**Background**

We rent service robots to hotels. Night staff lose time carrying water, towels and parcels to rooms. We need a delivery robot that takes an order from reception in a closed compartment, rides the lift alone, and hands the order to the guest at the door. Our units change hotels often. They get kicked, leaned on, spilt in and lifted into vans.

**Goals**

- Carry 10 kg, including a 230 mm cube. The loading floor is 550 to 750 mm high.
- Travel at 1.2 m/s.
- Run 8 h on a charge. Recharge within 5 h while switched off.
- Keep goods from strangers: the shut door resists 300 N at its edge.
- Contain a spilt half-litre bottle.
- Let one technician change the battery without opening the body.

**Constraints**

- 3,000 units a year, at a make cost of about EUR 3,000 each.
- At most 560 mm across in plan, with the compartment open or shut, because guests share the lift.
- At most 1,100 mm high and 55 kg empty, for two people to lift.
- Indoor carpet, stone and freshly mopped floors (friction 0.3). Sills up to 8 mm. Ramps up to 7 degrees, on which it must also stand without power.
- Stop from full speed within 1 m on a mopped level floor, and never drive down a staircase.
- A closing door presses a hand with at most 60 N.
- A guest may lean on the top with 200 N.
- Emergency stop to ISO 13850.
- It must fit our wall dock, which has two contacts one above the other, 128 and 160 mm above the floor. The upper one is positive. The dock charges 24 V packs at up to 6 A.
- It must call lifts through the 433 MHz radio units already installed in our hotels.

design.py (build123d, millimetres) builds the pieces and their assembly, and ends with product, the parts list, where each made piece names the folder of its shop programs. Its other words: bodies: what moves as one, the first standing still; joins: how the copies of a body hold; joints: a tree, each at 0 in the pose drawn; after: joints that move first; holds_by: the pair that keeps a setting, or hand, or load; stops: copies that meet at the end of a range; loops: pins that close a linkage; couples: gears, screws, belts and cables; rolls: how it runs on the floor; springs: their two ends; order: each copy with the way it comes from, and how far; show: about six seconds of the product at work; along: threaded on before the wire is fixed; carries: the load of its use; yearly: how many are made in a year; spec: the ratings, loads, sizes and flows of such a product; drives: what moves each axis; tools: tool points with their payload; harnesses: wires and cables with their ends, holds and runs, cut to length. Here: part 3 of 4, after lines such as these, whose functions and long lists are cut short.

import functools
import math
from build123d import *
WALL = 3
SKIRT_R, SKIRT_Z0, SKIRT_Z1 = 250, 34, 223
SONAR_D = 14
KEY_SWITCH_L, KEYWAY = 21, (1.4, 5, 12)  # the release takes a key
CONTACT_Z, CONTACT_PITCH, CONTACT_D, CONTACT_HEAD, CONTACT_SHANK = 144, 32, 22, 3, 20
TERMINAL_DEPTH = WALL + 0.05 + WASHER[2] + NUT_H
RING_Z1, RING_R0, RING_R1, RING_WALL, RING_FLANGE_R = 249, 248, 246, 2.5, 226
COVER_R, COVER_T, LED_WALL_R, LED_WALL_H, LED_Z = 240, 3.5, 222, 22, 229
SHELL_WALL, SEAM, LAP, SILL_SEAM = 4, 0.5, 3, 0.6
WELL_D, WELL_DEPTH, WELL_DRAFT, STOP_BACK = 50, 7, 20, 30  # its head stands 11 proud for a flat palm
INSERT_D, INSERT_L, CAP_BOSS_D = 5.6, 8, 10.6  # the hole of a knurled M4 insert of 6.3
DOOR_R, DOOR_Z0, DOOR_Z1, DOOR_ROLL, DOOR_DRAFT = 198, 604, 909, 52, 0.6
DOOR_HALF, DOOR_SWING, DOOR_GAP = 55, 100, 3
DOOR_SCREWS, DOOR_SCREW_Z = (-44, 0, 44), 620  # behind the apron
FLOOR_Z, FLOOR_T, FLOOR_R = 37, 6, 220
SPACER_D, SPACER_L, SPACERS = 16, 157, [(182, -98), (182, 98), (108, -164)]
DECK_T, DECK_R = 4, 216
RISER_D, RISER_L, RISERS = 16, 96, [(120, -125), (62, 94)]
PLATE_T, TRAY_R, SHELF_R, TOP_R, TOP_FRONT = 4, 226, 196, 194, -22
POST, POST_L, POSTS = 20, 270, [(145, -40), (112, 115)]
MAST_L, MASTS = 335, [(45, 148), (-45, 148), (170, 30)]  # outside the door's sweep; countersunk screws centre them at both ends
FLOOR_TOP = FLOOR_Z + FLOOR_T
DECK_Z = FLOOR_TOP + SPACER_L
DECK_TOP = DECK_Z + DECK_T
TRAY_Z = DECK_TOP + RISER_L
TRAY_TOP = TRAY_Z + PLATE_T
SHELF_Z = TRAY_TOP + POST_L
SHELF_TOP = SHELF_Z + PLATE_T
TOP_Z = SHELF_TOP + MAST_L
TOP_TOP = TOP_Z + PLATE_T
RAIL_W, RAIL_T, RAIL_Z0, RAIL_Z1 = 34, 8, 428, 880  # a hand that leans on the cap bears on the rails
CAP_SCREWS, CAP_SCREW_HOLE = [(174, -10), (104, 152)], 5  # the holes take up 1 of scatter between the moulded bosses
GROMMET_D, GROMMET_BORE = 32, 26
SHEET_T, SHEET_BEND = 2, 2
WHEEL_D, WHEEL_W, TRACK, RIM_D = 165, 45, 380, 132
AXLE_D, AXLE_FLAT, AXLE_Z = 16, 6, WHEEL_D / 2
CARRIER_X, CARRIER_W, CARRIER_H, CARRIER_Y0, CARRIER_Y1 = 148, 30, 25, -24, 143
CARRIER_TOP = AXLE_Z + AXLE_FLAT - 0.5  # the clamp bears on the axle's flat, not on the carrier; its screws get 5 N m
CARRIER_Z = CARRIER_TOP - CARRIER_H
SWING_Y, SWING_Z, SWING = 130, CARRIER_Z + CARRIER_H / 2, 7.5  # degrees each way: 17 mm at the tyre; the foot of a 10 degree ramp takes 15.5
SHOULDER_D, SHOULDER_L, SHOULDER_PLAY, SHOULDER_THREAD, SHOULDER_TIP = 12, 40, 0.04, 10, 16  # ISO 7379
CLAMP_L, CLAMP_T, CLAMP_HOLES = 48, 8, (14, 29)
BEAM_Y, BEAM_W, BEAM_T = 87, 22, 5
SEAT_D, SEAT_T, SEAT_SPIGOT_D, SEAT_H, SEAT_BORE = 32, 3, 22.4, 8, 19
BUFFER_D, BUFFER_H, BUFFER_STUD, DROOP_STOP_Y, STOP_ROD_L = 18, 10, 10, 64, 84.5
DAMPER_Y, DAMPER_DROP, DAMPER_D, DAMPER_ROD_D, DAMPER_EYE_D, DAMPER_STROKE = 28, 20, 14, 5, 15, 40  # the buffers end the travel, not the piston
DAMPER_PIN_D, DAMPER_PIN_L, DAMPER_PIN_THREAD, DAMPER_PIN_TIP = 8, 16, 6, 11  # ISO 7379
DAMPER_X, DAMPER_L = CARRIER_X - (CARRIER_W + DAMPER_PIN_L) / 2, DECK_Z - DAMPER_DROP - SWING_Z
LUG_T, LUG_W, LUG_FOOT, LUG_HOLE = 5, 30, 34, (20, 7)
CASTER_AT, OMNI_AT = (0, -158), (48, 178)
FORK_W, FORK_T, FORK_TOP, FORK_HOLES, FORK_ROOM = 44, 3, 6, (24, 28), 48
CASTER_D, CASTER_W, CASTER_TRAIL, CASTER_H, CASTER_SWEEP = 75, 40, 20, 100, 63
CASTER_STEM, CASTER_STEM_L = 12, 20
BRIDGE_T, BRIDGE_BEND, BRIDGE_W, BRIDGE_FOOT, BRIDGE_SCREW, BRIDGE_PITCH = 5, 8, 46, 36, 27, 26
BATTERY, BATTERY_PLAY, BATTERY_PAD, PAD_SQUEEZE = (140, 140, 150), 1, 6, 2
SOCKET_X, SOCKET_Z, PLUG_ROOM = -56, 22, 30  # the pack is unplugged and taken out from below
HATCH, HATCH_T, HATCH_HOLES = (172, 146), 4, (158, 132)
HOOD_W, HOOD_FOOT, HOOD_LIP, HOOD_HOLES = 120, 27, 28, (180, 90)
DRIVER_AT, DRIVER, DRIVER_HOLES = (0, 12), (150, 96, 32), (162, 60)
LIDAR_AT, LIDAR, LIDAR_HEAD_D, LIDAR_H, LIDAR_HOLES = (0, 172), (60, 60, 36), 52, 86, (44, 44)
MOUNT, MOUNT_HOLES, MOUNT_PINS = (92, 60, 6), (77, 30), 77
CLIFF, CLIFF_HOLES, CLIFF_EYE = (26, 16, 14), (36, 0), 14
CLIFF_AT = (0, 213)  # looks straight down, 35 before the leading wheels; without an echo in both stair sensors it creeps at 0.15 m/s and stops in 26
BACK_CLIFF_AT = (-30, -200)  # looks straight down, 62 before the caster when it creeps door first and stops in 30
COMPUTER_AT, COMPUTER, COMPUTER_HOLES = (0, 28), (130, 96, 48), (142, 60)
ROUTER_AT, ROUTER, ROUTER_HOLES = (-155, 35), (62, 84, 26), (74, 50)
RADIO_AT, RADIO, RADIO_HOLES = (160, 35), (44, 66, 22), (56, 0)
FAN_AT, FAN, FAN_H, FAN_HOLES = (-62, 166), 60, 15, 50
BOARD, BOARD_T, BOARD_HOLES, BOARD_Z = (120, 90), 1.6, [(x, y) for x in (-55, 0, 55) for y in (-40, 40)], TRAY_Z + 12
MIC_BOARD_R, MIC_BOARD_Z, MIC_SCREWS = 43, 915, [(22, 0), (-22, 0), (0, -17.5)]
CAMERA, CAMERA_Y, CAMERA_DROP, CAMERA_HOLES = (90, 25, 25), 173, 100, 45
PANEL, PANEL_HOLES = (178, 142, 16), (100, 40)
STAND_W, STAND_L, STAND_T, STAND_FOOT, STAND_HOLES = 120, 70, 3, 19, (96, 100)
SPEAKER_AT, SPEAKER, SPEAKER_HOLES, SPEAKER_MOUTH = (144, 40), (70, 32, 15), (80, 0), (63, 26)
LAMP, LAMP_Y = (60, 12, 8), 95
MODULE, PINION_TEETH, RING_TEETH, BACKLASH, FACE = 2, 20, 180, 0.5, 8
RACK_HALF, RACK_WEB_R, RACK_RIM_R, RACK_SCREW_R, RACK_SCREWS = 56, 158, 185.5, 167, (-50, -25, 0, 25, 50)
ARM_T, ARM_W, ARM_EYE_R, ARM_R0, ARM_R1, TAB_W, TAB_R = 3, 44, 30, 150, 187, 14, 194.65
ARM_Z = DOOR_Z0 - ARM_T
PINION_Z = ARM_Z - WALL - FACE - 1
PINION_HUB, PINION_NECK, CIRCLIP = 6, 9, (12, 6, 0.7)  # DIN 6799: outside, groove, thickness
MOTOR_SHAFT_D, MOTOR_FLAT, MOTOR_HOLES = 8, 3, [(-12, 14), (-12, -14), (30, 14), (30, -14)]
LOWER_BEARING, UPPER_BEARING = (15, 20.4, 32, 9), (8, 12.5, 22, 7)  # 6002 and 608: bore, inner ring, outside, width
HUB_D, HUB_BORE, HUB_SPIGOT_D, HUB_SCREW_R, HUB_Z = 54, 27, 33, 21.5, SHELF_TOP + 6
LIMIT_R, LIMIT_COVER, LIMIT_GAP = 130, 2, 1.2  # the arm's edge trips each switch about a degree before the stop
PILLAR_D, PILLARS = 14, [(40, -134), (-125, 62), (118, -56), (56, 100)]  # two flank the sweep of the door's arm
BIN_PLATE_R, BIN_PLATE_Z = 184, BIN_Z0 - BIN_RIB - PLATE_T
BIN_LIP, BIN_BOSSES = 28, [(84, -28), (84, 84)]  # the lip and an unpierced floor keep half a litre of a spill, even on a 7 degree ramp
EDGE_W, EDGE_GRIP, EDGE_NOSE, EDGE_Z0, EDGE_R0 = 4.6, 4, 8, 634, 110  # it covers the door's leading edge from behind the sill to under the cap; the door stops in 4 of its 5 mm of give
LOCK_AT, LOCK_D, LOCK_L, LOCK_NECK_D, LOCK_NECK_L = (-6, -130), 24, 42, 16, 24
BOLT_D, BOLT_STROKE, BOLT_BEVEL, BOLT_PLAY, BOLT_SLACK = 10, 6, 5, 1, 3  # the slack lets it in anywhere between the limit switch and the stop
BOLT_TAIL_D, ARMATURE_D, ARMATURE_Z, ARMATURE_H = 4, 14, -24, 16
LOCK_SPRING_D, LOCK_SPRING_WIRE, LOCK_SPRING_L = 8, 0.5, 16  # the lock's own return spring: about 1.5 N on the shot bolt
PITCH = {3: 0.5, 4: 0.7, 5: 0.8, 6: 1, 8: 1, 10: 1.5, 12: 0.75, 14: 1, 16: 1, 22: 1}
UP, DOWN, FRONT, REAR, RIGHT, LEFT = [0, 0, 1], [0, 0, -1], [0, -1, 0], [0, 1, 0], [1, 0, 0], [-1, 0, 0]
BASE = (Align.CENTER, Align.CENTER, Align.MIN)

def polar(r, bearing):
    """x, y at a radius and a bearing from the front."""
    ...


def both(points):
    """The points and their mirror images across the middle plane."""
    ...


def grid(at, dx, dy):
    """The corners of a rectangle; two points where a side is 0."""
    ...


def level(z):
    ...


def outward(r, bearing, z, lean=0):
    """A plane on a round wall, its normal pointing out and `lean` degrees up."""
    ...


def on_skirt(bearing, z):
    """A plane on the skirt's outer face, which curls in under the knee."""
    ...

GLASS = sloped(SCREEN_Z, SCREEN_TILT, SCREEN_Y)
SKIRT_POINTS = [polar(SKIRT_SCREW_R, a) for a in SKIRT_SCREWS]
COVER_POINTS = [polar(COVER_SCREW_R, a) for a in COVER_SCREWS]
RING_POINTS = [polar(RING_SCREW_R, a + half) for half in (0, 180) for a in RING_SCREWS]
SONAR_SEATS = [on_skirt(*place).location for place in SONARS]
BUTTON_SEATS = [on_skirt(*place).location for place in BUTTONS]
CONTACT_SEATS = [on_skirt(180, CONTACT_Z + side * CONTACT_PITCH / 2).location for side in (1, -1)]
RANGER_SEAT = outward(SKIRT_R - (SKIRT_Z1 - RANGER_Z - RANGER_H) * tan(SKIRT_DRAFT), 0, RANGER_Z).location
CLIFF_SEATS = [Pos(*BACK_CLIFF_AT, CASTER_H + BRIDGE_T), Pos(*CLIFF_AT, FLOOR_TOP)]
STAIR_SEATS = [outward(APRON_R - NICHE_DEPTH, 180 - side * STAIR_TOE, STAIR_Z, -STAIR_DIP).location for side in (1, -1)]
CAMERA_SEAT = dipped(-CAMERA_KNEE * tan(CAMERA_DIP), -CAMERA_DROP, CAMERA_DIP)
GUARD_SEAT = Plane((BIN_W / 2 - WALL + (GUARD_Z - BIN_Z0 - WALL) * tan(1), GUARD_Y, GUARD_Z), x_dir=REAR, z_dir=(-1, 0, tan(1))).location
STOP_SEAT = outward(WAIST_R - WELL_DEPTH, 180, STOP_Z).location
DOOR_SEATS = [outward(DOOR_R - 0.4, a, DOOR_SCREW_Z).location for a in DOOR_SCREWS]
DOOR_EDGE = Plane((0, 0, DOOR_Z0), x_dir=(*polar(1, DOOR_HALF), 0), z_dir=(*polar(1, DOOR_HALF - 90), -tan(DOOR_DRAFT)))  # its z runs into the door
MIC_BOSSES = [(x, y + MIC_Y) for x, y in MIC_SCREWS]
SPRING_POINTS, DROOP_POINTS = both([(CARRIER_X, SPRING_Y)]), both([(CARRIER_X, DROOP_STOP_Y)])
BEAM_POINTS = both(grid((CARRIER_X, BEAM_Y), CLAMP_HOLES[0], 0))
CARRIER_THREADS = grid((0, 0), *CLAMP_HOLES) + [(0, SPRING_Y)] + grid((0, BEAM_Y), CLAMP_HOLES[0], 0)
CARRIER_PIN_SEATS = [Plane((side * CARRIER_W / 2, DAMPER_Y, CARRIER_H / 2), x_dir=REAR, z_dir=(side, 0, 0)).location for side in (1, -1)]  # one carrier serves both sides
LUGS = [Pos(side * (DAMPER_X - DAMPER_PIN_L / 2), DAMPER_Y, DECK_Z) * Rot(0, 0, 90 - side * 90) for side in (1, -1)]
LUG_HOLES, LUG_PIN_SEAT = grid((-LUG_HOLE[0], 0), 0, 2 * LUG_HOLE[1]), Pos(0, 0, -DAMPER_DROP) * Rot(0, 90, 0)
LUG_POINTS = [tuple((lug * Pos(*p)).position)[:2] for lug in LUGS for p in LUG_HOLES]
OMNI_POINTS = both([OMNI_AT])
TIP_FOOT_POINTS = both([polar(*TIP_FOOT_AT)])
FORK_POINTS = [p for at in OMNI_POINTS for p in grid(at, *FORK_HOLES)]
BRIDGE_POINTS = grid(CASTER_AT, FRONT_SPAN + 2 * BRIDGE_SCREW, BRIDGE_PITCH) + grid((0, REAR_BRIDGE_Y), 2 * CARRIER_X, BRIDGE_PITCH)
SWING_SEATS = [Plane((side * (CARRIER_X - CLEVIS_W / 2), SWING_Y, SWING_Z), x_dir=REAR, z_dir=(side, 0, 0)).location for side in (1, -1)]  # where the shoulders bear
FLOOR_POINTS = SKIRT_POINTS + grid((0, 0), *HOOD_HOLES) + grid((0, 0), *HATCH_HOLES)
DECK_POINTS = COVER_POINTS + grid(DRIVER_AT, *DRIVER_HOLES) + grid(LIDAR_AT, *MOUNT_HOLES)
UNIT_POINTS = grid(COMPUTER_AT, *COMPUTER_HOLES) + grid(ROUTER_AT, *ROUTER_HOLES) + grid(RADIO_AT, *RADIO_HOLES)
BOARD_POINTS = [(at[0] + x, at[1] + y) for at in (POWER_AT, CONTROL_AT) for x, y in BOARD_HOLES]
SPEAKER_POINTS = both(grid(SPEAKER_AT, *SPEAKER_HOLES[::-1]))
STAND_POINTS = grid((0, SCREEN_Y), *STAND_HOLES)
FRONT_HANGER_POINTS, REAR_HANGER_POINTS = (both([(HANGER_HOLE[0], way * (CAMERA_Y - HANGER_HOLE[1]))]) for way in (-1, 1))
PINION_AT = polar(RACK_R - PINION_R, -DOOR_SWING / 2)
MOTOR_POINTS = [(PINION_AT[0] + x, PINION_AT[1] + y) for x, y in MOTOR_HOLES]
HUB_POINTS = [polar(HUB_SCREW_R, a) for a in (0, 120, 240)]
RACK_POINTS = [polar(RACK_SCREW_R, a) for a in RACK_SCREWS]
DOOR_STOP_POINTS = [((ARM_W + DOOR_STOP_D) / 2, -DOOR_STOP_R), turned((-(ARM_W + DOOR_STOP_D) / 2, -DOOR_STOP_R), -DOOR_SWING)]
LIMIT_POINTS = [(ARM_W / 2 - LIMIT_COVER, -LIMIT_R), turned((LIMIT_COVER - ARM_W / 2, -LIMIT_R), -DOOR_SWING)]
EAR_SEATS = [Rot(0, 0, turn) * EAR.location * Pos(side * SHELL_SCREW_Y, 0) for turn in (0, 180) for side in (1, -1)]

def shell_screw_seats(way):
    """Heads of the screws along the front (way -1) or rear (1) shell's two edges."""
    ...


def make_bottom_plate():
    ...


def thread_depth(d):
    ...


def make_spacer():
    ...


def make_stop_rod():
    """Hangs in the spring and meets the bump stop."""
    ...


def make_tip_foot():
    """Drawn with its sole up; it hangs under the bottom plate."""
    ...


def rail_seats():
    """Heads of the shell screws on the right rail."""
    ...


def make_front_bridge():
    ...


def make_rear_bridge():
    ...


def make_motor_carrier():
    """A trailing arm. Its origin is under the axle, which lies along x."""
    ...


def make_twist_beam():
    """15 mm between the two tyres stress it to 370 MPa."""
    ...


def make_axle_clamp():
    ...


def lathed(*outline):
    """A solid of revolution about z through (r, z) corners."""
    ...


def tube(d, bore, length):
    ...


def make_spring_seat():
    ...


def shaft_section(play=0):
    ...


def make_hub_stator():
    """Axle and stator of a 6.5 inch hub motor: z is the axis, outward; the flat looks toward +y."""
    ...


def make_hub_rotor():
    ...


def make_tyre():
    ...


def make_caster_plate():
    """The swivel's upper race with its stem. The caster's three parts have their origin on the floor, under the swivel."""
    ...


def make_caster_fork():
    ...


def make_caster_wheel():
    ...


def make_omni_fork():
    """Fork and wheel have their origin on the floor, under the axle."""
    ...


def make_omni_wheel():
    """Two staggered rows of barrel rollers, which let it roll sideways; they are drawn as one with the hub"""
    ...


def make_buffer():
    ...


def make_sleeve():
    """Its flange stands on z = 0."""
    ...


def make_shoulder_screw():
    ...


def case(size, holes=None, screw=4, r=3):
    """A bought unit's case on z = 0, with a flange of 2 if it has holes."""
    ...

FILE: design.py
def make_gearmotor():
    """Hangs under z = 0, its output on the z axis."""
    with BuildPart() as motor:
        with BuildSketch():
            with Locations((9, 0)):
                RectangleRounded(58, 40, 5)
        extrude(amount=-36)
        Cylinder(8, 3, align=BASE)
        with BuildSketch(Plane.YZ.offset(38)):
            with Locations((0, -19)):
                Circle(15.5)
        extrude(amount=70)
        with Locations(MOTOR_HOLES):
            Cylinder(2, 16, mode=Mode.SUBTRACT)
        add(lathed((0, -30), (4.05, -30), (4.05, -22.1), (12.5, -22.1), (12.5, -13.9), (4.05, -13.9), (4.05, 3), (0, 3)), mode=Mode.SUBTRACT)
    return motor.part


def make_gearmotor_shaft():
    shoulder = PINION_Z - PINION_NECK - SHELF_Z
    with BuildPart() as shaft:
        add(lathed((0, -29), (4, -29), (4, -22), (12, -22), (12, -14), (4, -14), (4, shoulder), (0, shoulder)))
        with BuildSketch(level(shoulder)):
            add(shaft_section(0.04))
        extrude(amount=PINION_NECK + FACE + 0.2)
        with Locations((0, 0, shoulder + PINION_NECK + PINION_HUB - 0.04)):
            add(tube(*CIRCLIP[:2], CIRCLIP[2] + 0.04), mode=Mode.SUBTRACT)
    return shaft.part


def make_door_lock():
    """The solenoid hangs under z = 0; its threaded neck guides the bolt up to the door's arm."""
    r, neck, bore, room, tail = LOCK_D / 2, LOCK_NECK_D / 2, BOLT_D / 2 + 0.05, ARMATURE_D / 2 + 0.2, BOLT_TAIL_D / 2 + 0.05
    low, high, pocket, seat = ARMATURE_Z - BOLT_STROKE, ARMATURE_Z + ARMATURE_H, LOCK_SPRING_D / 2 + 0.3, ARMATURE_Z - LOCK_SPRING_L
    return lathed((tail, -LOCK_L), (r, -LOCK_L), (r, 0), (neck, 0), (neck, LOCK_NECK_L - 0.8), (neck - 0.8, LOCK_NECK_L), (bore, LOCK_NECK_L), (bore, high), (room, high), (room, low),
                  (pocket, low), (pocket, seat), (tail, seat))


def make_lock_bolt():
    """A door that is pushed shut rides over its bevel. With the front shell off, staff can pull it back by its tail."""
    r, armature, tail = BOLT_D / 2, ARMATURE_D / 2, BOLT_TAIL_D / 2
    knob, high, top = -LOCK_L - 4, ARMATURE_Z + ARMATURE_H, ARM_Z + ARM_T + 1 - SHELF_Z
    with BuildPart() as bolt:
        add(lathed((0, knob - 3), (r, knob - 3), (r, knob), (tail, knob), (tail, ARMATURE_Z), (armature, ARMATURE_Z), (armature, high), (r, high), (r, top), (0, top)))
        with BuildSketch(Plane.XZ):
            Polygon((-r - 0.5, top - BOLT_BEVEL), (r - 2, top), (-r - 0.5, top), align=None)
        extrude(amount=r, both=True, mode=Mode.SUBTRACT)
    return bolt.part


def make_contact():
    """A charging contact, with its M6 stem up."""
    r, tip = CONTACT_D / 2, CONTACT_SHANK
    return lathed((0, -CONTACT_HEAD), (r - 1, -CONTACT_HEAD), (r, 1 - CONTACT_HEAD), (r, 0), (3, 0), (3, tip - 0.8), (2.2, tip), (0, tip))


def grommet(t):
    r, bore = GROMMET_D / 2, GROMMET_BORE / 2
    return lathed((bore, -2), (r + 1.2, -2), (r + 1.2, 0), (r, 0), (r, t), (r + 1.2, t), (r + 1.2, t + 2), (bore, t + 2))


def make_tie_mount():
    """Self-adhesive; the bundle lies along x, over the bridge."""
    with BuildPart() as mount:
        Box(19, 19, 1.5, align=BASE)
        Box(9, 6, 5, align=BASE)
        with Locations((0, 0, 1.5)):
            Box(5, 6, 2, align=BASE, mode=Mode.SUBTRACT)
    return mount.part


# ======== Standard parts ========
HEADS = {"ISO4762": {3: (5.5, 3), 4: (7, 4), 5: (8.5, 5), 6: (10, 6)}, "ISO7380": {3: (5.7, 1.65), 4: (7.6, 2.2), 5: (9.5, 2.75), 6: (10.5, 3.3)}, "TAPPING": {2.9: (5.5, 2.4), 3.5: (6.6, 2.9)}}


@functools.cache
def make_screw(kind, d, length):
    with BuildPart() as screw:
        if kind == "ISO10642":
            top, head = 0, [(d / 2, -0.62 * d), (1.12 * d, 0)]
        else:
            across, top = HEADS[kind][d]
            r = across / 2
            head = [(d / 2, 0), (r, 0), *([(r, 0.9 * top), (0.9 * r, top)] if kind == "ISO4762" else [(r, 0.2 * top), (0.8 * r, 0.65 * top), (0.45 * r, top)])]
        add(lathed((0, -length), (0.4 * d, -length), (d / 2, 0.1 * d - length), *head, (0, top)))
        with BuildSketch(level(top)):
            RegularPolygon(0.31 * d, 6, major_radius=False)
        extrude(amount=-0.35 * d, mode=Mode.SUBTRACT)
    return screw.part


def nut(d, flats, height):
    with BuildPart() as body:
        with BuildSketch():
            RegularPolygon(flats / 2, 6, major_radius=False)
            Circle(d / 2, mode=Mode.SUBTRACT)
        extrude(amount=height)
    return body.part


def make_circlip():
    with BuildPart() as clip:
        add(tube(*CIRCLIP))
        Box(CIRCLIP[0], 5.3, 2, align=(Align.MIN, Align.CENTER, Align.CENTER), mode=Mode.SUBTRACT)
    return clip.part


def make_cover_standoff():
    with BuildPart() as standoff:
        add(nut(4, 8, RING_Z1 - DECK_TOP))
        with Locations((0, 0, -6)):
            Cylinder(2, RING_Z1 - DECK_TOP - 4, align=BASE)
    return standoff.part


def inner_ring(bearing):
    return tube(bearing[1], bearing[0], bearing[3])


def outer_ring(bearing):
    return tube(bearing[2], bearing[1] + 0.1, bearing[3])


# ======== Places ========
def standing(points, z):
    return [Pos(x, y, z) for x, y in points]


def hanging(points, z):
    return [Pos(x, y, z) * Rot(180, 0, 0) for x, y in points]


def behind(seats, depth):
    """Places that look inward, `depth` behind seats on a wall."""
    return [seat * Pos(0, 0, -depth) * Rot(180, 0, 0) for seat in seats]


SIDES = [Rot(0, 0, 0), Rot(0, 0, 180)]  # +x, -x
WHEELS = [side * Plane((TRACK / 2, 0, AXLE_Z), x_dir=(0, 1, 0), z_dir=(1, 0, 0)).location for side in SIDES]
CARRIER_POINTS = both([(CARRIER_X, 0)])
SLEEVES = [Pos(x + way * CARRIER_W / 2, SWING_Y, SWING_Z) * Rot(0, way * 90, 0) for way in (1, -1) for x, _ in CARRIER_POINTS]
DAMPERS = standing(both([(DAMPER_X, DAMPER_Y)]), SWING_Z)
DAMPER_PINS = [carrier * seat for carrier, seat in zip(standing(CARRIER_POINTS, CARRIER_Z), CARRIER_PIN_SEATS[::-1])] + [lug * LUG_PIN_SEAT for lug in LUGS]
SPEAKERS = [place * Rot(0, 0, 90) for place in standing(both([SPEAKER_AT]), TOP_TOP)]
HANGERS = [Rot(0, 0, 180) * Pos(0, CAMERA_Y, SHELF_Z), Pos(0, CAMERA_Y, TOP_Z)]
CAMERAS = [hanger * CAMERA_SEAT for hanger in HANGERS]
PINION_TURN = Rot(0, 0, -90 - DOOR_SWING / 2)
LIMIT_Z = ARM_Z - LIMIT_GAP
LOCK_SPRING_Z = SHELF_Z + ARMATURE_Z - LOCK_SPRING_L

SCREWS = {  # standard, diameter, length, places; the machine screws are ordered with a locking patch
    "Bridge screw": ("ISO4762", 6, 10, standing(BRIDGE_POINTS, FLOOR_TOP + BRIDGE_T)),
    "Cliff screw": ("ISO7380", 3, 6, [seat * Pos(*p, 2) for seat in CLIFF_SEATS for p in grid((0, 0), *CLIFF_HOLES)]),
    "Fork screw": ("ISO10642", 5, 10, standing(FORK_POINTS, CASTER_H + BRIDGE_T)),
    "Lug screw": ("ISO7380", 5, 10, standing(LUG_POINTS, DECK_TOP)),
    "Beam screw": ("ISO4762", 6, 16, standing(BEAM_POINTS, CARRIER_TOP + BEAM_T)),
    "Bottom screw": ("ISO7380", 6, 16, hanging(both(SPACERS), FLOOR_Z)),
    "Foot screw": ("ISO7380", 6, 20, standing(TIP_FOOT_POINTS, FLOOR_TOP)),
    "Clamp screw": ("ISO4762", 6, 20, standing([p for at in CARRIER_POINTS for p in grid(at, *CLAMP_HOLES)], AXLE_Z + AXLE_FLAT + CLAMP_T)),
    "Hatch screw": ("ISO7380", 4, 8, hanging(grid((0, 0), *HATCH_HOLES), FLOOR_Z - HATCH_T)),
    "Hood screw": ("ISO4762", 4, 6, standing(grid((0, 0), *HOOD_HOLES), FLOOR_TOP + SHEET_T)),
    "Deck screw": ("ISO7380", 6, 16, standing(SPRING_POINTS + both(SPACERS), DECK_TOP)),
    "Riser screw": ("ISO7380", 6, 16, hanging(both(RISERS), DECK_Z)),
    "Driver screw": ("ISO7380", 4, 6, standing(grid(DRIVER_AT, *DRIVER_HOLES), DECK_TOP + 2)),
    "Lidar screw": ("ISO7380", 3, 12, hanging(grid(LIDAR_AT, *LIDAR_HOLES), DECK_Z - MOUNT[2])),
    "Mount screw": ("ISO4762", 4, 10, hanging(grid(LIDAR_AT, *MOUNT_HOLES), DECK_Z - MOUNT[2])),
    "Diffuser screw": ("TAPPING", 2.9, 9.5, standing(RING_POINTS, RING_Z1 + COVER_T)),
    "Cover screw": ("ISO7380", 4, 10, standing(COVER_POINTS, RING_Z1 + COVER_T)),
    "Tray screw": ("ISO7380", 6, 16, standing(both(RISERS), TRAY_TOP)),
    "Post screw": ("ISO7380", 5, 16, hanging(both(POSTS), TRAY_Z)),

    "Unit screw": ("ISO7380", 4, 6, standing(UNIT_POINTS, TRAY_TOP + 2)),
    "Fan screw": ("ISO4762", 3, 20, standing(grid(FAN_AT, FAN_HOLES, FAN_HOLES), TRAY_TOP + FAN_H)),
    "Board screw": ("ISO7380", 3, 6, standing(BOARD_POINTS, BOARD_Z + BOARD_T)),
    "Shelf screw": ("ISO7380", 5, 16, standing(both(POSTS), SHELF_TOP)),
    "Mast screw": ("ISO10642", 5, 16, hanging(MASTS, SHELF_Z)),
    "Pillar screw": ("ISO7380", 4, 12, hanging(PILLARS, SHELF_Z)),
    "Stop screw": ("ISO7380", 5, 12, hanging(DOOR_STOP_POINTS, SHELF_Z)),
    "Pivot screw": ("ISO10642", 5, 12, hanging([(0, 0)], SHELF_Z)),
    "Gearmotor screw": ("ISO7380", 4, 10, standing(MOTOR_POINTS, SHELF_TOP)),
    "Hanger screw": ("ISO7380", 4, 6, hanging(FRONT_HANGER_POINTS, SHELF_Z - SHEET_T) + hanging(REAR_HANGER_POINTS, TOP_Z - SHEET_T)),
    "Camera screw": ("ISO7380", 3, 6, behind([camera * Pos(side * CAMERA_HOLES / 2, 0) for camera in CAMERAS for side in (1, -1)], SHEET_T)),
    "Rail screw": ("ISO10642", 4, 16, [seat * Pos(0, 0, RAIL_T - 0.6) for seat in EAR_SEATS]),
    "Hub screw": ("ISO7380", 4, 12, standing(HUB_POINTS, ARM_Z + ARM_T)),
    "Rack screw": ("ISO10642", 3, 6, hanging(RACK_POINTS, ARM_Z - WALL + 0.1)),
    "Plate screw": ("ISO7380", 4, 12, standing(PILLARS + [(0, 0)], BIN_PLATE_Z + PLATE_T)),
    "Bin screw": ("TAPPING", 3.5, 13, hanging(both(BIN_BOSSES), BIN_PLATE_Z)),
    "Door screw": ("ISO10642", 3, 6, DOOR_SEATS),
    "Pin screw": ("ISO7380", 4, 12, standing([(0, 0)], TOP_TOP)),
    "Screen screw": ("ISO7380", 4, 8, behind([GLASS.location * Pos(*p) for p in grid((0, 0), *PANEL_HOLES)], PANEL[2] + STAND_T)),
    "Stand screw": ("ISO7380", 3, 8, hanging(STAND_POINTS, TOP_Z)),
    "Speaker screw": ("ISO7380", 3, 6, standing(SPEAKER_POINTS, TOP_TOP + 2)),
    "Top screw": ("ISO10642", 5, 16, standing(MASTS, TOP_TOP)),
    "Microphone screw": ("TAPPING", 2.9, 9.5, hanging(MIC_BOSSES, MIC_BOARD_Z)),
    "Cap screw": ("ISO7380", 4, 10, hanging(both(CAP_SCREWS), TOP_Z)),
    "Skirt screw": ("ISO7380", 4, 8, hanging(SKIRT_POINTS, SKIRT_Z0)),
    "Shell screw": ("ISO10642", 4, 10, shell_screw_seats(-1) + shell_screw_seats(1)),
}


def screws(name):
    kind, d, length, places = SCREWS[name]
    return [place * make_screw(kind, d, length) for place in places]


def tapped(d, places, depth, male=False, pitch=None):
    """Threads that start at the places and run against their z."""
    return [{"male": male, "d": d, "pitch": pitch or PITCH[d], "from": list(p.position), "to": list((p * Pos(0, 0, -depth)).position)} for p in places]


def end_threads(d, length, depth):
    return tapped(d, [Pos(0, 0, length), Rot(180, 0, 0)], depth)


THREADS = {  # in each piece's own coordinates
    "Bottom plate": [t for d, points in ((3, grid(CLIFF_AT, *CLIFF_HOLES)), (4, FLOOR_POINTS), (6, BRIDGE_POINTS + DROOP_POINTS)) for t in tapped(d, standing(points, FLOOR_T), FLOOR_T)],
    "Deck": tapped(4, standing(DECK_POINTS, DECK_T), DECK_T),
    "Tray": tapped(4, standing(UNIT_POINTS, PLATE_T), PLATE_T) + tapped(3, standing(grid(FAN_AT, FAN_HOLES, FAN_HOLES), PLATE_T), PLATE_T),
    "Shelf": tapped(4, standing(FRONT_HANGER_POINTS, SHELF_TOP), PLATE_T) + tapped(8, standing(LIMIT_POINTS, SHELF_TOP), PLATE_T),
    "Top plate": tapped(4, standing(REAR_HANGER_POINTS, PLATE_T), PLATE_T) + tapped(3, standing(SPEAKER_POINTS, PLATE_T), PLATE_T),
    "Spacer": end_threads(6, SPACER_L, thread_depth(6)),
    "Stop rod": end_threads(6, STOP_ROD_L, thread_depth(6)),
    "Tip foot": tapped(6, [Rot(180, 0, 0)], thread_depth(6)),
    "Riser": end_threads(6, RISER_L, thread_depth(6)),
    "Bin pillar": end_threads(4, BIN_PLATE_Z - SHELF_TOP, thread_depth(4)),
    "Post": end_threads(5, POST_L, thread_depth(6)),
    "Mast": end_threads(5, MAST_L, thread_depth(6)),
    "Side rail": tapped(4, [seat * Pos(0, 0, 0.3 - SHELL_WALL) for seat in rail_seats()], RAIL_T - 0.2),
    "Motor carrier": tapped(6, standing(CARRIER_THREADS, CARRIER_H), thread_depth(6)) + tapped(DAMPER_PIN_THREAD, CARRIER_PIN_SEATS, CARRIER_W / 2),
    "Screen stand": tapped(3, hanging(STAND_POINTS, TOP_TOP), STAND_T),
    "Lower pivot": tapped(5, [Rot(180, 0, 0)], thread_depth(5)) + tapped(4, [Pos(0, 0, BIN_PLATE_Z - SHELF_TOP)], thread_depth(4)),
    "Upper pivot": tapped(4, [Rot(180, 0, 0)], TOP_Z - DOOR_Z1 + UPPER_BEARING[3] + 1),
    "Door hub": tapped(4, standing(HUB_POINTS, ARM_Z - HUB_Z), ARM_Z - HUB_Z),
    "Door arm": tapped(3, [outward(TAB_R, a, DOOR_SCREW_Z - ARM_Z).location for a in DOOR_SCREWS] + standing(RACK_POINTS, ARM_T), ARM_T),
    "Contact": tapped(6, [Pos(0, 0, CONTACT_SHANK)], CONTACT_SHANK - 5, male=True),
    "Front bridge": tapped(3, standing(grid(BACK_CLIFF_AT, *CLIFF_HOLES), CASTER_H + BRIDGE_T), BRIDGE_T),
    "Damper lug": tapped(5, standing(LUG_HOLES, 0), LUG_T) + tapped(DAMPER_PIN_THREAD, [LUG_PIN_SEAT], LUG_T),
    "Damper pin": tapped(DAMPER_PIN_THREAD, [Pos()], DAMPER_PIN_TIP, male=True),
    "Omni fork": tapped(5, standing(grid((0, 0), *FORK_HOLES), CASTER_H), FORK_TOP),
    "Door lock": tapped(LOCK_NECK_D, [Pos(0, 0, LOCK_NECK_L)], LOCK_NECK_L, male=True),
    "Lock nut": tapped(LOCK_NECK_D, [Pos(0, 0, 6)], 6),
    "Stair sensor": tapped(SONAR_D, [Pos()], 18, male=True),
    "Caster plate": tapped(CASTER_STEM, [Pos(0, 0, CASTER_H + CASTER_STEM_L)], CASTER_STEM_L, male=True, pitch=1.75),
    "Shoulder screw": tapped(SHOULDER_THREAD, [Pos()], SHOULDER_TIP, male=True),
    "Bump stop": tapped(6, [Pos()], BUFFER_STUD, male=True),
    "Droop stop": tapped(6, [Pos()], BUFFER_STUD, male=True),
    "Cap insert": tapped(4, [Pos()], INSERT_L),
    "Doorway sensor": tapped(SONAR_D, [Pos()], 18, male=True),
    "Lidar": tapped(3, hanging(grid((0, 0), *LIDAR_HOLES), 0), 7),
    "Depth camera": tapped(3, hanging(grid((0, 0), CAMERA_HOLES, 0), 0), 5),
    "Touchscreen": tapped(4, hanging(grid((0, 0), *PANEL_HOLES), -PANEL[2]), 7),
    "Door gearmotor": tapped(4, standing(MOTOR_HOLES, 0), 8),
    "Cover standoff": tapped(4, [Pos(0, 0, RING_Z1 - DECK_TOP)], 10) + tapped(4, [Pos()], 6, male=True),
    "Door stop": tapped(5, [Rot(180, 0, 0)], thread_depth(5)),
    "Limit switch": tapped(8, [Pos()], 40, male=True),
    "Limit nut": tapped(8, [Pos(0, 0, 4)], 4),
    "Ultrasonic sensor": tapped(SONAR_D, [Pos()], 18, male=True),
    "Sensor nut": tapped(SONAR_D, [Pos(0, 0, 3)], 3),
    "Power button": tapped(12, [Pos()], 17, male=True),
    "Release button": tapped(12, [Pos()], KEY_SWITCH_L, male=True),
    "Button nut": tapped(12, [Pos(0, 0, 2.5)], 2.5),
    "Stop button": tapped(22, [Pos()], 36, male=True),
    "Stop nut": tapped(22, [Pos(0, 0, 5)], 5),
}


# ======== Wiring ========
LINK_PINS = ["+24V_DOOR", "GND", "+12V", "+24V_SW", "GND", "BAT_SENSE", "DOCK_SENSE", "RUN", "RELEASE", "STOP_2", "LAMP", "ON", "DRIVE_SENSE"]
BRAKE_PINS = ["+24V_BRAKE", "GND", "STOP_2"]
HEAD_PINS = ["+12V", "GND", "+12V", "LAMP_LOW"]
STOP_PINS = ["+24V_SW", "STOP_1", "STOP_2", "GND"]
CAN_PINS = ["CAN_L", "CAN_H", "GND"]
BUS_PINS = ["+5V", "GND", "BUS_A", "BUS_B"]
SKIRT_PINS = BUS_PINS + ["RELEASE", "GND", "ON", "GND"]
RING_PINS = ["+12V", "RING_DATA", "GND"]
DOOR_PINS = ["DOOR_A", "DOOR_B", "+3V3", "GND", "ENC_A", "ENC_B", "+12V", "GND", "SHUT", "+12V", "GND", "OPEN", "+24V_DOOR", "LOCK_LOW"]
EDGE_PINS = ["EDGE", "GND"]
RADIO_PINS = ["+5V", "GND", "RADIO_TX", "RADIO_RX"]
MIC_PINS = ["+3V3", "GND", "CLK"] + [f"PDM{k}" for k in range(4)]  # two microphones share a line, on opposite clock edges
MOTOR_PINS = ["U", "V", "W", "+5V", "GND", "HALL_U", "HALL_V", "HALL_W", "WHEEL_A", "WHEEL_B", "+24V_BRAKE", "BRAKE_RETURN"]
COLOURS = ["brown", "orange", "yellow", "green", "blue", "violet", "grey", "white"]
POWER, CONTROL = "Power board-1", "Control board-1"


def mount(on, x, y, z, along, up=UP):
    return on, Plane((x, y, z), x_dir=along, z_dir=up)


TIES = {  # adhesive mounts
    "battery": mount("Front bridge-1", -45, -146, CASTER_H + BRIDGE_T, REAR),
    "cliff 1": mount("Front bridge-1", 36, -170, CASTER_H + BRIDGE_T, RIGHT), "cliff 2": mount("Deck-1", 118, -80, DECK_Z, REAR, DOWN), "cliff 3": mount("Deck-1", 84, -4, DECK_Z, REAR, DOWN),
    "cliff 4": mount("Deck-1", 80, 70, DECK_Z, REAR, DOWN), "cliff 5": mount("Rear bridge-1", 64, 142, CASTER_H + BRIDGE_T, (-1, 1, 0)),
    "supply": mount("Deck-1", -20, -95, DECK_TOP, REAR), "brakes": mount("Deck-1", 1, -85, DECK_TOP, REAR), "can": mount("Deck-1", 22, -85, DECK_TOP, REAR),
    "ring": mount("Deck-1", 42, -188, DECK_TOP, REAR),
    "tray 1": mount("Tray-1", -95, 0, TRAY_TOP, REAR), "tray 2": mount("Tray-1", -90, 92, TRAY_TOP, REAR),
    "network": mount("Tray-1", -118, 137, TRAY_TOP, RIGHT), "trunk": mount("Computer-1", 46, 25, TRAY_TOP + COMPUTER[2], (1, 1, 0)),
    "door 1": mount("Shelf-1", 95, -80, SHELF_Z, RIGHT, DOWN), "door 2": mount("Shelf-1", 40, -80, SHELF_Z, RIGHT, DOWN),
    "door 3": mount("Shelf-1", -55, -20, SHELF_Z, (-1, 1, 0), DOWN),
    **{f"edge {n}": mount("Door arm-1", *polar(RACK_SCREW_R, a), DOOR_Z0, (*polar(1, a - 90), 0)) for n, a in ((1, 40), (2, 12))}, "edge 3": mount("Door arm-1", 10, -46, DOOR_Z0, (1, 5, 0)),
    "edge 4": mount("Bin plate-1", 120, -34, BIN_PLATE_Z, LEFT, DOWN),
    "edge loop": mount("Bin plate-1", 35, 35, BIN_PLATE_Z, (-1, -1, 0), DOWN),  # keeps the moving loop off the arm's edge
}


def tie(name, d):
    """A cable tie round a bundle of diameter d on one of the mounts."""
    plane = TIES[name][1]
    return {"tie": f"Tie mount-{list(TIES).index(name) + 1}", "at": list(plane.offset(5.2 + d / 2).origin), "along": list(plane.x_dir)}


def strap(copy, x, y, z, along=UP):
    return {"tie": copy, "at": [x, y, z], "along": along}


def taped(bearing, z, upright=False):
    wall = on_skirt(bearing, z).offset(-WALL - 2.4)
    return {"by": "tape", "on": "Skirt-1", "at": list(wall.origin), "along": list(wall.y_dir if upright else wall.x_dir)}


def header(board, ref, **more):
    return {"board": board, "ref": ref, **more}


def socket(on, by, at, out, row=None, **more):
    return {"on": on, "by": by, "at": list(at), "out": list(out), **({"row": list(row)} if row else {}), **more}


def at_back(on, by, seat, depth, **more):
    plane = Plane(seat).offset(-depth)
    return socket(on, by, plane.origin, -plane.z_dir, list(plane.x_dir), **more)


def under_screen(by, x, y, **more):
    return socket("Touchscreen-1", by, GLASS.from_local_coords((x, y, -PANEL[2])), -GLASS.z_dir, list(GLASS.y_dir), **more)


def from_below(board, ref, **more):
    """The upper end of a lead that is laid while the base is open; it comes through a grommet of the tray and is plugged on top."""
    return header(board, ref, after="Board screw-1", **more)


def colour(net, pin):
    return "black" if net == "GND" else "red" if net[0] == "+" or net in ("BAT", "DOCK") else COLOURS[(pin - 1) % len(COLOURS)]


def pin_to_pin(nets, a, b, size, amps, first=1):
    """One wire for each net, from pin `first` of a onward to pin 1 of b onward."""
    return [[net, f"{a}.{first + k}", f"{b}.{k + 1}", f"{size} {colour(net, first + k)}", amps] for k, net in enumerate(nets)]


def chain(nets, ends, size, amps):
    return [wire for a, b in zip(ends, ends[1:]) for wire in pin_to_pin(nets, a, b, size, amps)]


def run(cover, *via):
    return {"via": list(via), "cover": cover}


def ready_made(kind, d, a="a", b="b", amps=0.5):
    return {"kind": kind, "d": d, "from": a, "to": b, "amps": amps}


DRIVER_Y, DRIVER_Z = DRIVER_AT[1] - DRIVER[1] / 2, DECK_TOP + 15
PC_X, PC_Y, PC_Z = COMPUTER[0] / 2, COMPUTER_AT[1] + COMPUTER[1] / 2, TRAY_TOP + 26
TRUNK_X, MAST_X, MAST_Y = POSTS[1][0] - POST / 2 - 5, MASTS[0][0] + POST / 2 + 5, MASTS[0][1]
SKIRT_BUS = ["plug", "s1", "ir", "s2", "s3", "s4", "s5"]

# Rails
#   +24V        pack, 30 A fuse; the dock's 6 A comes in by an ideal diode and an 8 A fuse, so a flat or switched-off robot charges and the contacts are never live
#   +24V_SW     relay K2 by the power button, 5 A fuse: the converters, and STOP_1 through the stop button's first contact
#   +24V_DRIVE  relay K1, whose coil lies between STOP_1 and the controller's RUN switch: wheel driver, 17 A rated, 30 A peak
#               STOP_1 precharges it through 22 ohm; by DRIVE_SENSE the controller waits for that, and finds a welded K1
#   +24V_BRAKE  from STOP_1, while K1 is on or the release key is turned, 1 A fuse: lifts both brakes, 0.3 A; a 24 V suppressor lets them fall in fast
#   +24V_DOOR   from STOP_1, 2 A fuse: the door's bridge, limited to 0.64 A, which is 27 N at the door's edge; the lock's coil, 0.25 A
#   +12V_PC     LM2596, 3 A: computer, and by its USB the lidar and both cameras, 2.1 A
#   +12V        LM2596, 3 A: screen, router, ring, fan, lamp and limit switches, 1.6 A
#   +5V, +3V3   LM2596, 1 A fuse and AMS1117 on the control board: RS485 sensors, lift radio, logic, door encoder, 0.5 A
# A stop, a blown fuse or a flat pack lets the brakes fall in. The stop button's second contact, STOP_2, also opens the wheel driver's enable input.
# The stop button and the power button override the release key. The controller gives no RUN while the door is open or that key is turned.
# A touch on the sensing edge shorts its 8k2, and a broken lead opens it: either way the closing door turns back.
# What reaches what
#   hub motors with Hall sensors, encoders and brakes   wheel driver, by "Left motor" and "Right motor"; it is fed by "Drive supply" and "Brakes", and takes orders by "CAN"
#   door motor, its encoder, limit switches, lock, doorway sensor   DRV8871, a low-side switch and the controller, by "Door"; sensing edge by "Edge"
#   stop button, screen, lamp, rear camera, stair sensors   by "Trunk"
#   ultrasonic and infrared sensors, power button and release key   by "Skirt"; cliff sensors by "Cliff"
#   fan and computer by "Tray"; charging contacts by "Contacts"; the rest by the harness of its name
HARNESSES = [
    *[{"name": f"{hand} motor", "after": "Wheel driver-1",
       "ends": {"a": socket(f"Hub motor stator-{n}", "lead", (s * (CARRIER_X - CARRIER_W / 2 - 2), 0, AXLE_Z), (-s, 0, 0)),
                "b": socket("Wheel driver-1", "Mini-Fit 2x6", (s * 50, DRIVER_Y, DRIVER_Z), FRONT, RIGHT, keyed="each lead is tied on its own side")},
       "holds": {"loop": strap(f"Spacer-{n + 4}", *(Vector(s * SPACERS[2][0], SPACERS[2][1], 120) + polar(SPACER_D / 2 + 3.5, 180 + s * 30))),  # keeps the moving loop off the battery hood's edge
                 "t": strap(f"Riser-{n}", s * (RISERS[0][0] - RISER_D / 2 - 3.5), RISERS[0][1], 245)},
       "runs": [["a", 208, [s * 96, -35, 82], [s * 96, -120, 80], "loop", 135, [s * 96, -126, 195],
                 "t", 180, [s * 82, -128, 278], [s * 52, -115, 245], [s * 50, -80, 220], "b"]],
       "cables": [{"kind": "3x1+9x0.14 flex motor cable", "d": 6.6, "from": "a", "to": "b",
                   "cores": [[net, str(k), str(k), colour(net, k) + (" 1 mm2" if k < 4 else " 0.14 mm2"), 7 if k < 4 else 0.15 if k > 10 else 0.05] for k, net in enumerate(MOTOR_PINS, 1)]}]}
      for n, hand, s in ((1, "Left", 1), (2, "Right", -1))],
    {"name": "Battery", "after": "Driver screw-1",
     "ends": {"a": socket("Battery-1", "XT60", (SOCKET_X, -BATTERY[1] / 2 - 4, FLOOR_Z + SOCKET_Z), FRONT, RIGHT), "b": from_below(POWER, "J1", keyed="pins here, sockets on J2")},
     "holds": {"t": tie("battery", 9)},
     "runs": [run("braid", "a", 95, [-56, -112, 80], [-49, -120, 108], "t", 335, [-46, -178, 140], [-45, -153, 200], [-47, -152, 300], [-48, -133, 365], "b")],
     "wires": pin_to_pin(["GND", "BAT"], "a", "b", "AWG12 silicone", 20)},
    {"name": "Drive supply", "after": "Driver screw-1",
     "ends": {"a": from_below(POWER, "J2", keyed="sockets here, pins on J1"), "b": socket("Wheel driver-1", "XT60", (-20, DRIVER_Y, DRIVER_Z), FRONT, RIGHT)},
     "holds": {"t": tie("supply", 9)},
     "runs": [run("braid", "a", 240, [-30, -131, 365], [-36, -148, 300], [-25, -135, 225], "t", 47, "b")],
     "wires": pin_to_pin(["GND", "+24V_DRIVE"], "a", "b", "AWG12 silicone", 17)},
    {"name": "Brakes", "after": "Driver screw-1",
     "ends": {"a": from_below(POWER, "J10"), "b": socket("Wheel driver-1", "JST VH 3", (1, DRIVER_Y, DRIVER_Z), FRONT, RIGHT)},
     "holds": {"t": tie("brakes", 3.4)},
     "runs": [run("twisted", "a", 240, [-75, -128, 345], [-44, -141, 300], [-2, -120, 222], "t", 50, "b")],
     "wires": pin_to_pin(BRAKE_PINS, "a", "b", "AWG22", 0.3)},
    {"name": "CAN", "after": "Driver screw-1",
     "ends": {"a": from_below(CONTROL, "J2"), "b": socket("Wheel driver-1", "JST XH 3", (22, DRIVER_Y, DRIVER_Z), FRONT, RIGHT)},
     "holds": {"t": tie("can", 2.5)},
     "runs": [run("twisted", "a", 210, [26, -128, 342], [36, -146, 300], [24, -115, 220], "t", 50, "b")],
     "wires": pin_to_pin(CAN_PINS, "a", "b", "AWG26", 0.05)},
    {"name": "Ring", "after": "Cover screw-1",
     "ends": {"a": from_below(CONTROL, "J4"), "b": socket("LED strip-1", "lead", (15, -LED_WALL_R - 0.8, LED_Z + 3), (-1, -0.3, 0))},
     "holds": {"t": tie("ring", 3)},
     "runs": [["a", 210, [62, -132, 345], [48, -154, 300], [42, -165, 225], "t", 85, [25, -218, 214], [3, -228, 222], "b"]],
     "wires": pin_to_pin(RING_PINS, "a", "b", "AWG24", 0.5)},
    {"name": "Cliff", "after": "Driver screw-1",
     "ends": {"a": from_below(CONTROL, "J5"), **{f"c{n}": at_back(f"Cliff sensor-{n}", "JST PH 4", seat, CLIFF[2]) for n, seat in enumerate(behind(CLIFF_SEATS, 0), 1)}},
     "holds": {"t0": strap("Spacer-5", SPACERS[2][0] - SPACER_D / 2 - 1.5, SPACERS[2][1], 150), **{f"t{n}": tie(f"cliff {n}", 3) for n in range(1, 6)}},
     "runs": [run("twisted", "a", 310, [50, -128, 342], [46, -145, 300], [42, -152, 200], [-15, -192, 150], "c1", 90, [0, -182, 128], "t1", 85, "t0", 115, [124, -125, 186], "t2", 90, "t3", 76, "t4", 130, "t5", 150, [24, 182, 120], [2, 212, 108], "c2")],
     "wires": chain(BUS_PINS, ["a", "c1", "c2"], "AWG28", 0.04)},
    {"name": "Skirt", "after": "Contact nut-4",
     "ends": {"plug": from_below(CONTROL, "J3"), "ir": at_back("Infrared sensor-1", "JST PH 4", RANGER_SEAT, 16, keyed="one bus: any plug serves"),
              **{f"s{n}": at_back(f"Ultrasonic sensor-{n}", "JST PH 4", seat, 18, keyed="one bus: any plug serves") for n, seat in enumerate(SONAR_SEATS, 1)},
              "on": at_back("Power button-1", "solder", BUTTON_SEATS[0], 17, pitch=4), "free": at_back("Release button-1", "solder", BUTTON_SEATS[1], KEY_SWITCH_L, pitch=4)},
     "holds": {f"t{n}": taped(*place) for n, place in enumerate([(4, 190, True), (14, 100), (48, 100), (82, 105), (115, 130), (162, 185), (198, 185), (32, 170), (60, 185)])},
     "runs": [run("twisted", "plug", 265, [36, -133, 348], [38, -154, 300], [28, -185, 222], [18, -228, 212], "t0", 50, "s1", 45, "ir", 36, "s2", 70, "t1", 148, "t2", 148, "t3", 148, "t4",
                  145, "s3", 95, "t5", 95, "s4", 95, "t6", 95, "s5"),
              ["t0", 140, "t7", 135, "t8", 55, "on"], ["t8", 95, "free"]],
     "wires": chain(BUS_PINS, SKIRT_BUS, "AWG28", 0.12) + pin_to_pin(SKIRT_PINS[4:6], "plug", "free", "AWG28", 0.01, 5) + pin_to_pin(SKIRT_PINS[6:], "plug", "on", "AWG28", 0.02, 7)},
    {"name": "Contacts", "after": "Contact nut-2",
     "ends": {"plug": from_below(POWER, "J3"),
              **{f"c{n}": socket(f"Contact-{n}", "ring M6", Plane(seat).offset(-TERMINAL_DEPTH).origin, LEFT, list(-Plane(seat).z_dir)) for n, seat in enumerate(CONTACT_SEATS, 1)}},
     "holds": {f"t{n}": taped(*place) for n, place in enumerate([(354, 180, True), (329, 140), (297, 140), (265, 140), (233, 125), (201, 125)])},
     "runs": [["plug", 285, [-68, -140, 355], [-40, -159, 300], [-32, -185, 224], [-26, -228, 212], "t0", 130, "t1", 145, "t2", 145, "t3", 145, "t4", 145, "t5", 90, "c1"], ["t5", 82, "c2"]],
     "wires": [["GND", "plug.1", "c2.1", "AWG18 silicone black", 6], ["DOCK", "plug.2", "c1.1", "AWG18 silicone red", 6]]},
    {"name": "Link", "after": "Board screw-1", "ends": {"a": header(POWER, "J9"), "b": header(CONTROL, "J1")},
     "runs": [["a", 65, [0, -58, 350], "b"]], "wires": pin_to_pin(LINK_PINS, "a", "b", "AWG22", 0.5)},
    {"name": "Tray", "after": "Fan screw-1",
     "ends": {"a": header(POWER, "J6"), "b": header(POWER, "J5"), "pc": socket("Computer-1", "Micro-Fit 2x1", (-PC_X, 45, PC_Z - 8), LEFT, REAR),
              "fan": socket("Fan-1", "lead", (FAN_AT[0] - 18, FAN_AT[1] - FAN / 2, TRAY_TOP + 7), FRONT)},
     "holds": {"t1": tie("tray 1", 3.5), "t2": tie("tray 2", 2)},
     "runs": [["a", 55, [-90, -24, 338], "t1", 60, "pc"], ["b", 50, [-99, -25, 330], "t1"], ["t1", 95, "t2", 50, "fan"]],
     "wires": pin_to_pin(["+12V_PC", "GND"], "a", "pc", "AWG22", 2.1) + pin_to_pin(["+12V", "GND"], "b", "fan", "AWG24", 0.1)},
    {"name": "Router", "after": "Fan screw-1",
     "ends": {"a": header(POWER, "J4"), "b": socket("Router-1", "Micro-Fit 2x1", (ROUTER_AT[0] + ROUTER[0] / 2, 8, TRAY_TOP + 16), RIGHT, REAR)},
     "runs": [["a", 65, [-107, -18, 336], [-105, 0, 324], "b"]], "wires": pin_to_pin(["+12V", "GND"], "a", "b", "AWG24", 0.25)},
    {"name": "Network", "after": "Fan screw-1",
     "ends": {"a": socket("Computer-1", "RJ45", (-48, PC_Y, PC_Z), REAR, RIGHT), "b": socket("Router-1", "RJ45", (ROUTER_AT[0], ROUTER_AT[1] + ROUTER[1] / 2, TRAY_TOP + 16), REAR, RIGHT)},
     "holds": {"t": tie("network", 3.8)},
     "runs": [["a", 95, [-60, 122, 326], "t", 66, [-150, 126, 316], "b"]], "cables": [ready_made("Cat6 slim patch cable", 3.8, amps=0.05)]},
    {"name": "Lidar", "after": "Fan screw-1",
     "ends": {"a": socket("Lidar-1", "lead", (0, LIDAR_AT[1] - LIDAR[1] / 2, DECK_TOP + 20), FRONT), "b": socket("Computer-1", "USB-A", (-22, PC_Y, PC_Z), REAR, RIGHT)},
     "runs": [["a", 280, [0, 104, 245], [0, 100, 300], [-4, 118, 366], [-16, 146, 350], "b"]], "cables": [ready_made("USB cable", 3.5)]},
    {"name": "Controller", "after": "Fan screw-1", "ends": {"a": header(CONTROL, "J8"), "b": socket("Computer-1", "USB-A", (PC_X, 25, PC_Z), RIGHT, REAR)},
     "runs": [["a", 130, [100, -22, 356], [120, 8, 342], "b"]],
     "cables": [{**ready_made("USB cable", 3.5), "cores": [["USB_N", "2", "2", "white", 0.02], ["USB_P", "3", "3", "green", 0.02], ["GND", "4", "4", "black", 0.02]]}]},
    {"name": "Radio", "after": "Fan screw-1",
     "ends": {"a": header(CONTROL, "J7"), "b": socket("Lift radio-1", "JST PH 4", (RADIO_AT[0], RADIO_AT[1] - RADIO[1] / 2, TRAY_TOP + 12), FRONT, RIGHT)},
     "runs": [["a", 85, [120, -24, 334], [152, -15, 319], "b"]], "wires": pin_to_pin(RADIO_PINS, "a", "b", "AWG26", 0.1)},
    {"name": "Front camera", "after": "Shelf screw-1",
     "ends": {"a": socket("Computer-1", "USB-A", (-PC_X, 18, PC_Z + 6), LEFT, REAR), "b": at_back("Depth camera-1", "USB-C", CAMERAS[0] * Pos(37, 0) * Rot(0, 0, 90), 0)},
     "holds": {"t": strap("Post-2", POST / 2 + 2 - POSTS[0][0], POSTS[0][1], 420), "u": strap("Post-2", POST / 2 + 2 - POSTS[0][0], POSTS[0][1], 475)},
     "runs": [["a", 130, "t", 56, "u", 170, [-100, -78, 505], "b"]], "cables": [ready_made("USB cable", 3.5)]},
    {"name": "Door", "after": "Shelf screw-1",
     "ends": {"a": header(CONTROL, "J6"), "m": socket("Door gearmotor-1", "JST PH 6", (PINION_AT[0] + 108, PINION_AT[1], SHELF_Z - 19), RIGHT, REAR),
              **{f"l{n}": socket(f"Limit switch-{n}", "lead", (*at, LIMIT_Z - 40), DOWN) for n, at in enumerate(LIMIT_POINTS, 1)},
              "lock": socket("Door lock-1", "lead", (LOCK_AT[0] + LOCK_D / 2, LOCK_AT[1], SHELF_Z - LOCK_L + 6), RIGHT),
              "bus": header(CONTROL, "J9"), "guard": at_back("Doorway sensor-1", "JST PH 4", GUARD_SEAT, 18, after="Bin screw-1")},
     "holds": {**{f"p{n}": strap("Post-1", POSTS[0][0], POSTS[0][1] - POST / 2 - 3.2, z) for n, z in ((1, 400), (2, 515))}, "t1": tie("door 1", 6), "t2": tie("door 2", 6), "t3": tie("door 3", 3)},
     "runs": [run("braid", "a", 85, "p1", 116, "p2", 90, "t1", 60, "t2"), ["t2", 65, "m"], ["t2", 100, [16, -88, 545], [20, -120, 540], "l1"], ["t2", 125, [0, -72, 567], "t3", 110, [-114, 32, 548], "l2"],
              ["t1", 135, [60, -100, 555], [35, -136, 532], "lock"], run("twisted", "bus", 100, "p1"), run("twisted", "p2", 175, [152, -76, 576], [168, -88, 645], "guard")],
     "wires": pin_to_pin(DOOR_PINS[:6], "a", "m", "AWG24", 0.5) + pin_to_pin(DOOR_PINS[6:9], "a", "l1", "AWG24", 0.01, 7) + pin_to_pin(DOOR_PINS[9:12], "a", "l2", "AWG24", 0.01, 10)
     + pin_to_pin(DOOR_PINS[12:], "a", "lock", "AWG24", 0.5, 13) + pin_to_pin(BUS_PINS, "bus", "guard", "AWG28", 0.04)},
    {"name": "Edge", "after": "@door arm",
     "ends": {"a": header(CONTROL, "J11"),
              "b": socket("Sensing edge-1", "JST GH 2", DOOR_EDGE.from_local_coords((DOOR_R - WALL / 2, EDGE_Z0 - DOOR_Z0, -EDGE_NOSE / 2)), DOWN, list(DOOR_EDGE.z_dir), after="Door screw-1")},
     "holds": {**{f"p{n}": strap("Post-1", POSTS[0][0] + POST / 2 + 1.2, POSTS[0][1], z) for n, z in ((1, 415), (2, 530))},
               "s": {**tie("edge 4", 2), "after": "Plate screw-1"}, "loop": {**tie("edge loop", 2), "after": "Plate screw-1"}, **{f"t{n}": tie(f"edge {n}", 2) for n in (1, 2, 3)}},
     "runs": [run("twisted", "a", 135, "p1", 116, "p2", 142, [156, -70, 576], [150, -44, 604], "s", 145, [88, 10, 611], [58, 45, 611],
                  "loop", 118, [31, 17, 611], [52, -12, 611], [29, -30, 610], "t3", 135, [4, -140, 610], "t2", 82, "t1", 75, [*polar(186, 54), 611], "b")],
     "wires": pin_to_pin(EDGE_PINS, "a", "b", "AWG26 flex", 0.01)},
    {"name": "Trunk", "after": "Top screw-1",
     "ends": {"a": header(POWER, "J7"), "b": header(POWER, "J8"), "lan": socket("Computer-1", "RJ45", (26, PC_Y, PC_Z), REAR, RIGHT), "usb": socket("Computer-1", "USB-A", (50, PC_Y, PC_Z), REAR, RIGHT),
              "stop": at_back("Stop button-1", "JST XH 4", STOP_SEAT, STOP_BACK), "eye": socket("Depth camera-2", "USB-C", (CAMERAS[1] * Pos(CAMERA[0] / 2, 0, 10)).position, RIGHT, REAR, exit=DOWN),
              "lamp": socket("Bin lamp-1", "lead", (LAMP[0] / 2, LAMP_Y, TOP_Z - 4), RIGHT), "dc": under_screen("JST XH 2", 78, 38), "net": under_screen("RJ45", 78, 60),
              "bus": header(CONTROL, "J10", keyed="one bus: any plug serves"),
              **{f"s{n}": at_back(f"Stair sensor-{n}", "JST PH 4", seat, 18, keyed="one bus: any plug serves") for n, seat in enumerate(STAIR_SEATS, 1)}},
     "holds": {"y": {"at": [-36, -28, 362], "along": [0.6, 0.6, 0.5]}, "t": tie("trunk", 5.6),
               **{f"p{n}": strap("Post-3", TRUNK_X, POSTS[1][1], z) for n, z in ((1, 430), (2, 505))},
               **{f"m{n}": strap("Mast-1", MAST_X - slim, MAST_Y, z) for n, z, slim in ((1, 630, 0), (2, 700, 0.6), (3, 835, 1.4))}},
     "runs": [["a", 45, "y"], ["b", 42, "y"], run("braid", "y", 105, "t", 145, [85, 85, 378], "p1", 76, "p2", 150, [78, 144, 576], "m1", 71, "m2", 136, "m3"),
              ["lan", 160, [32, 122, 334], [65, 135, 365], "p1"], ["usb", 140, [70, 128, 348], "p1"], ["m1", 145, [56, 131, 662], [24, 131, 640], [2, 146, 650], "stop"], ["m2", 120, "eye"],
              ["m3", 140, [62, 138, 903], [50, 102, 908], "lamp"], ["m3", 125, [76, 132, 912], "dc"], ["m3", 100, "net"],
              run("twisted", "bus", 115, [62, -28, 356], [32, 0, 364], "t"), run("twisted", "m3", 115, [66, 166, 880], "s1", 125, [0, 182, 880], "s2")],
     "wires": pin_to_pin(HEAD_PINS[:2], "a", "dc", "AWG24", 0.6) + pin_to_pin(HEAD_PINS[2:], "a", "lamp", "AWG24", 0.1, 3) + pin_to_pin(STOP_PINS, "b", "stop", "AWG22", 1)
     + chain(BUS_PINS, ["bus", "s1", "s2"], "AWG28", 0.14),
     "cables": [ready_made("Cat6 slim patch cable", 3.8, "lan", "net", 0.05), ready_made("USB cable", 3.5, "usb", "eye")]},

    *[{"name": f"{hand} speaker", "after": "Stand screw-1",
       "ends": {"a": socket(f"Speaker-{n}", "lead", (s * (SPEAKER_AT[0] - SPEAKER[1] / 2), SPEAKER_AT[1] + 10, TOP_TOP + 7), (-s, 0, 0)), "b": under_screen("JST PH 2", s * 78, -25)},
       "runs": [run("twisted", "a", 60, "b")], "wires": pin_to_pin([f"SPEAKER{n}_P", f"SPEAKER{n}_N"], "a", "b", "AWG26", 0.5)} for n, hand, s in ((1, "Left", 1), (2, "Right", -1))],
    {"name": "Microphones", "after": "Top screw-1", "ends": {"a": header("Microphone board-1", "J1"), "b": under_screen("JST GH 7", -78, -58)},
     "runs": [["a", 165, [13, -28, 934], [-2, 2, 930], [-60, -2, 923], "b"]], "wires": pin_to_pin(MIC_PINS, "a", "b", "AWG30", 0.02)},
]


def copies(piece, places):
    return [place * piece for place in places]


if __name__ == "__main__":
    assembly = Compound(children=[
        Pos(0, 0, FLOOR_Z) * make_bottom_plate(),  # Bottom plate-1
        Location() * make_front_bridge(),  # Front bridge-1
        Location() * make_rear_bridge(),  # Rear bridge-1
        Pos(*CASTER_AT) * make_caster_plate(),  # Caster plate-1
        Pos(*CASTER_AT) * make_caster_fork(),  # Caster fork-1
        Pos(*CASTER_AT) * make_caster_wheel(),  # Caster wheel-1
        Pos(*CASTER_AT, CASTER_H + BRIDGE_T) * nut(CASTER_STEM, 18, 10.8),  # Caster nut-1
        *copies(make_omni_fork(), standing(OMNI_POINTS, 0)),  # Omni fork
        *copies(make_omni_wheel(), standing(OMNI_POINTS, 0)),  # Omni wheel
        *copies(case(CLIFF, CLIFF_HOLES, 3), CLIFF_SEATS),  # Cliff sensor
        *copies(make_spacer(), standing(both(SPACERS), FLOOR_TOP)),  # Spacer
        *copies(make_stop_rod(), hanging(SPRING_POINTS, DECK_Z - SEAT_T)),  # Stop rod
        *copies(make_buffer(), standing(DROOP_POINTS, FLOOR_TOP)),  # Droop stop
        *copies(make_tip_foot(), hanging(TIP_FOOT_POINTS, FLOOR_Z)),  # Tip foot
        *copies(make_motor_carrier(), standing(CARRIER_POINTS, CARRIER_Z)),  # Motor carrier
        *copies(make_sleeve(), SLEEVES),  # Sleeve
        *copies(make_shoulder_screw(), SWING_SEATS),  # Shoulder screw
        *copies(nut(SHOULDER_THREAD, 16, 8.4), behind(SWING_SEATS, BRIDGE_T)),  # Shoulder nut
        Pos(0, BEAM_Y, CARRIER_TOP) * make_twist_beam(),  # Twist beam-1
        *copies(make_hub_stator(), WHEELS),  # Hub motor stator
        *copies(make_hub_rotor(), WHEELS),  # Hub motor rotor
        *copies(make_tyre(), WHEELS),  # Tyre
        *copies(make_axle_clamp(), standing(CARRIER_POINTS, AXLE_Z + AXLE_FLAT)),  # Axle clamp
        *copies(make_spring_seat(), standing(SPRING_POINTS, CARRIER_TOP) + hanging(SPRING_POINTS, DECK_Z)),  # Spring seat
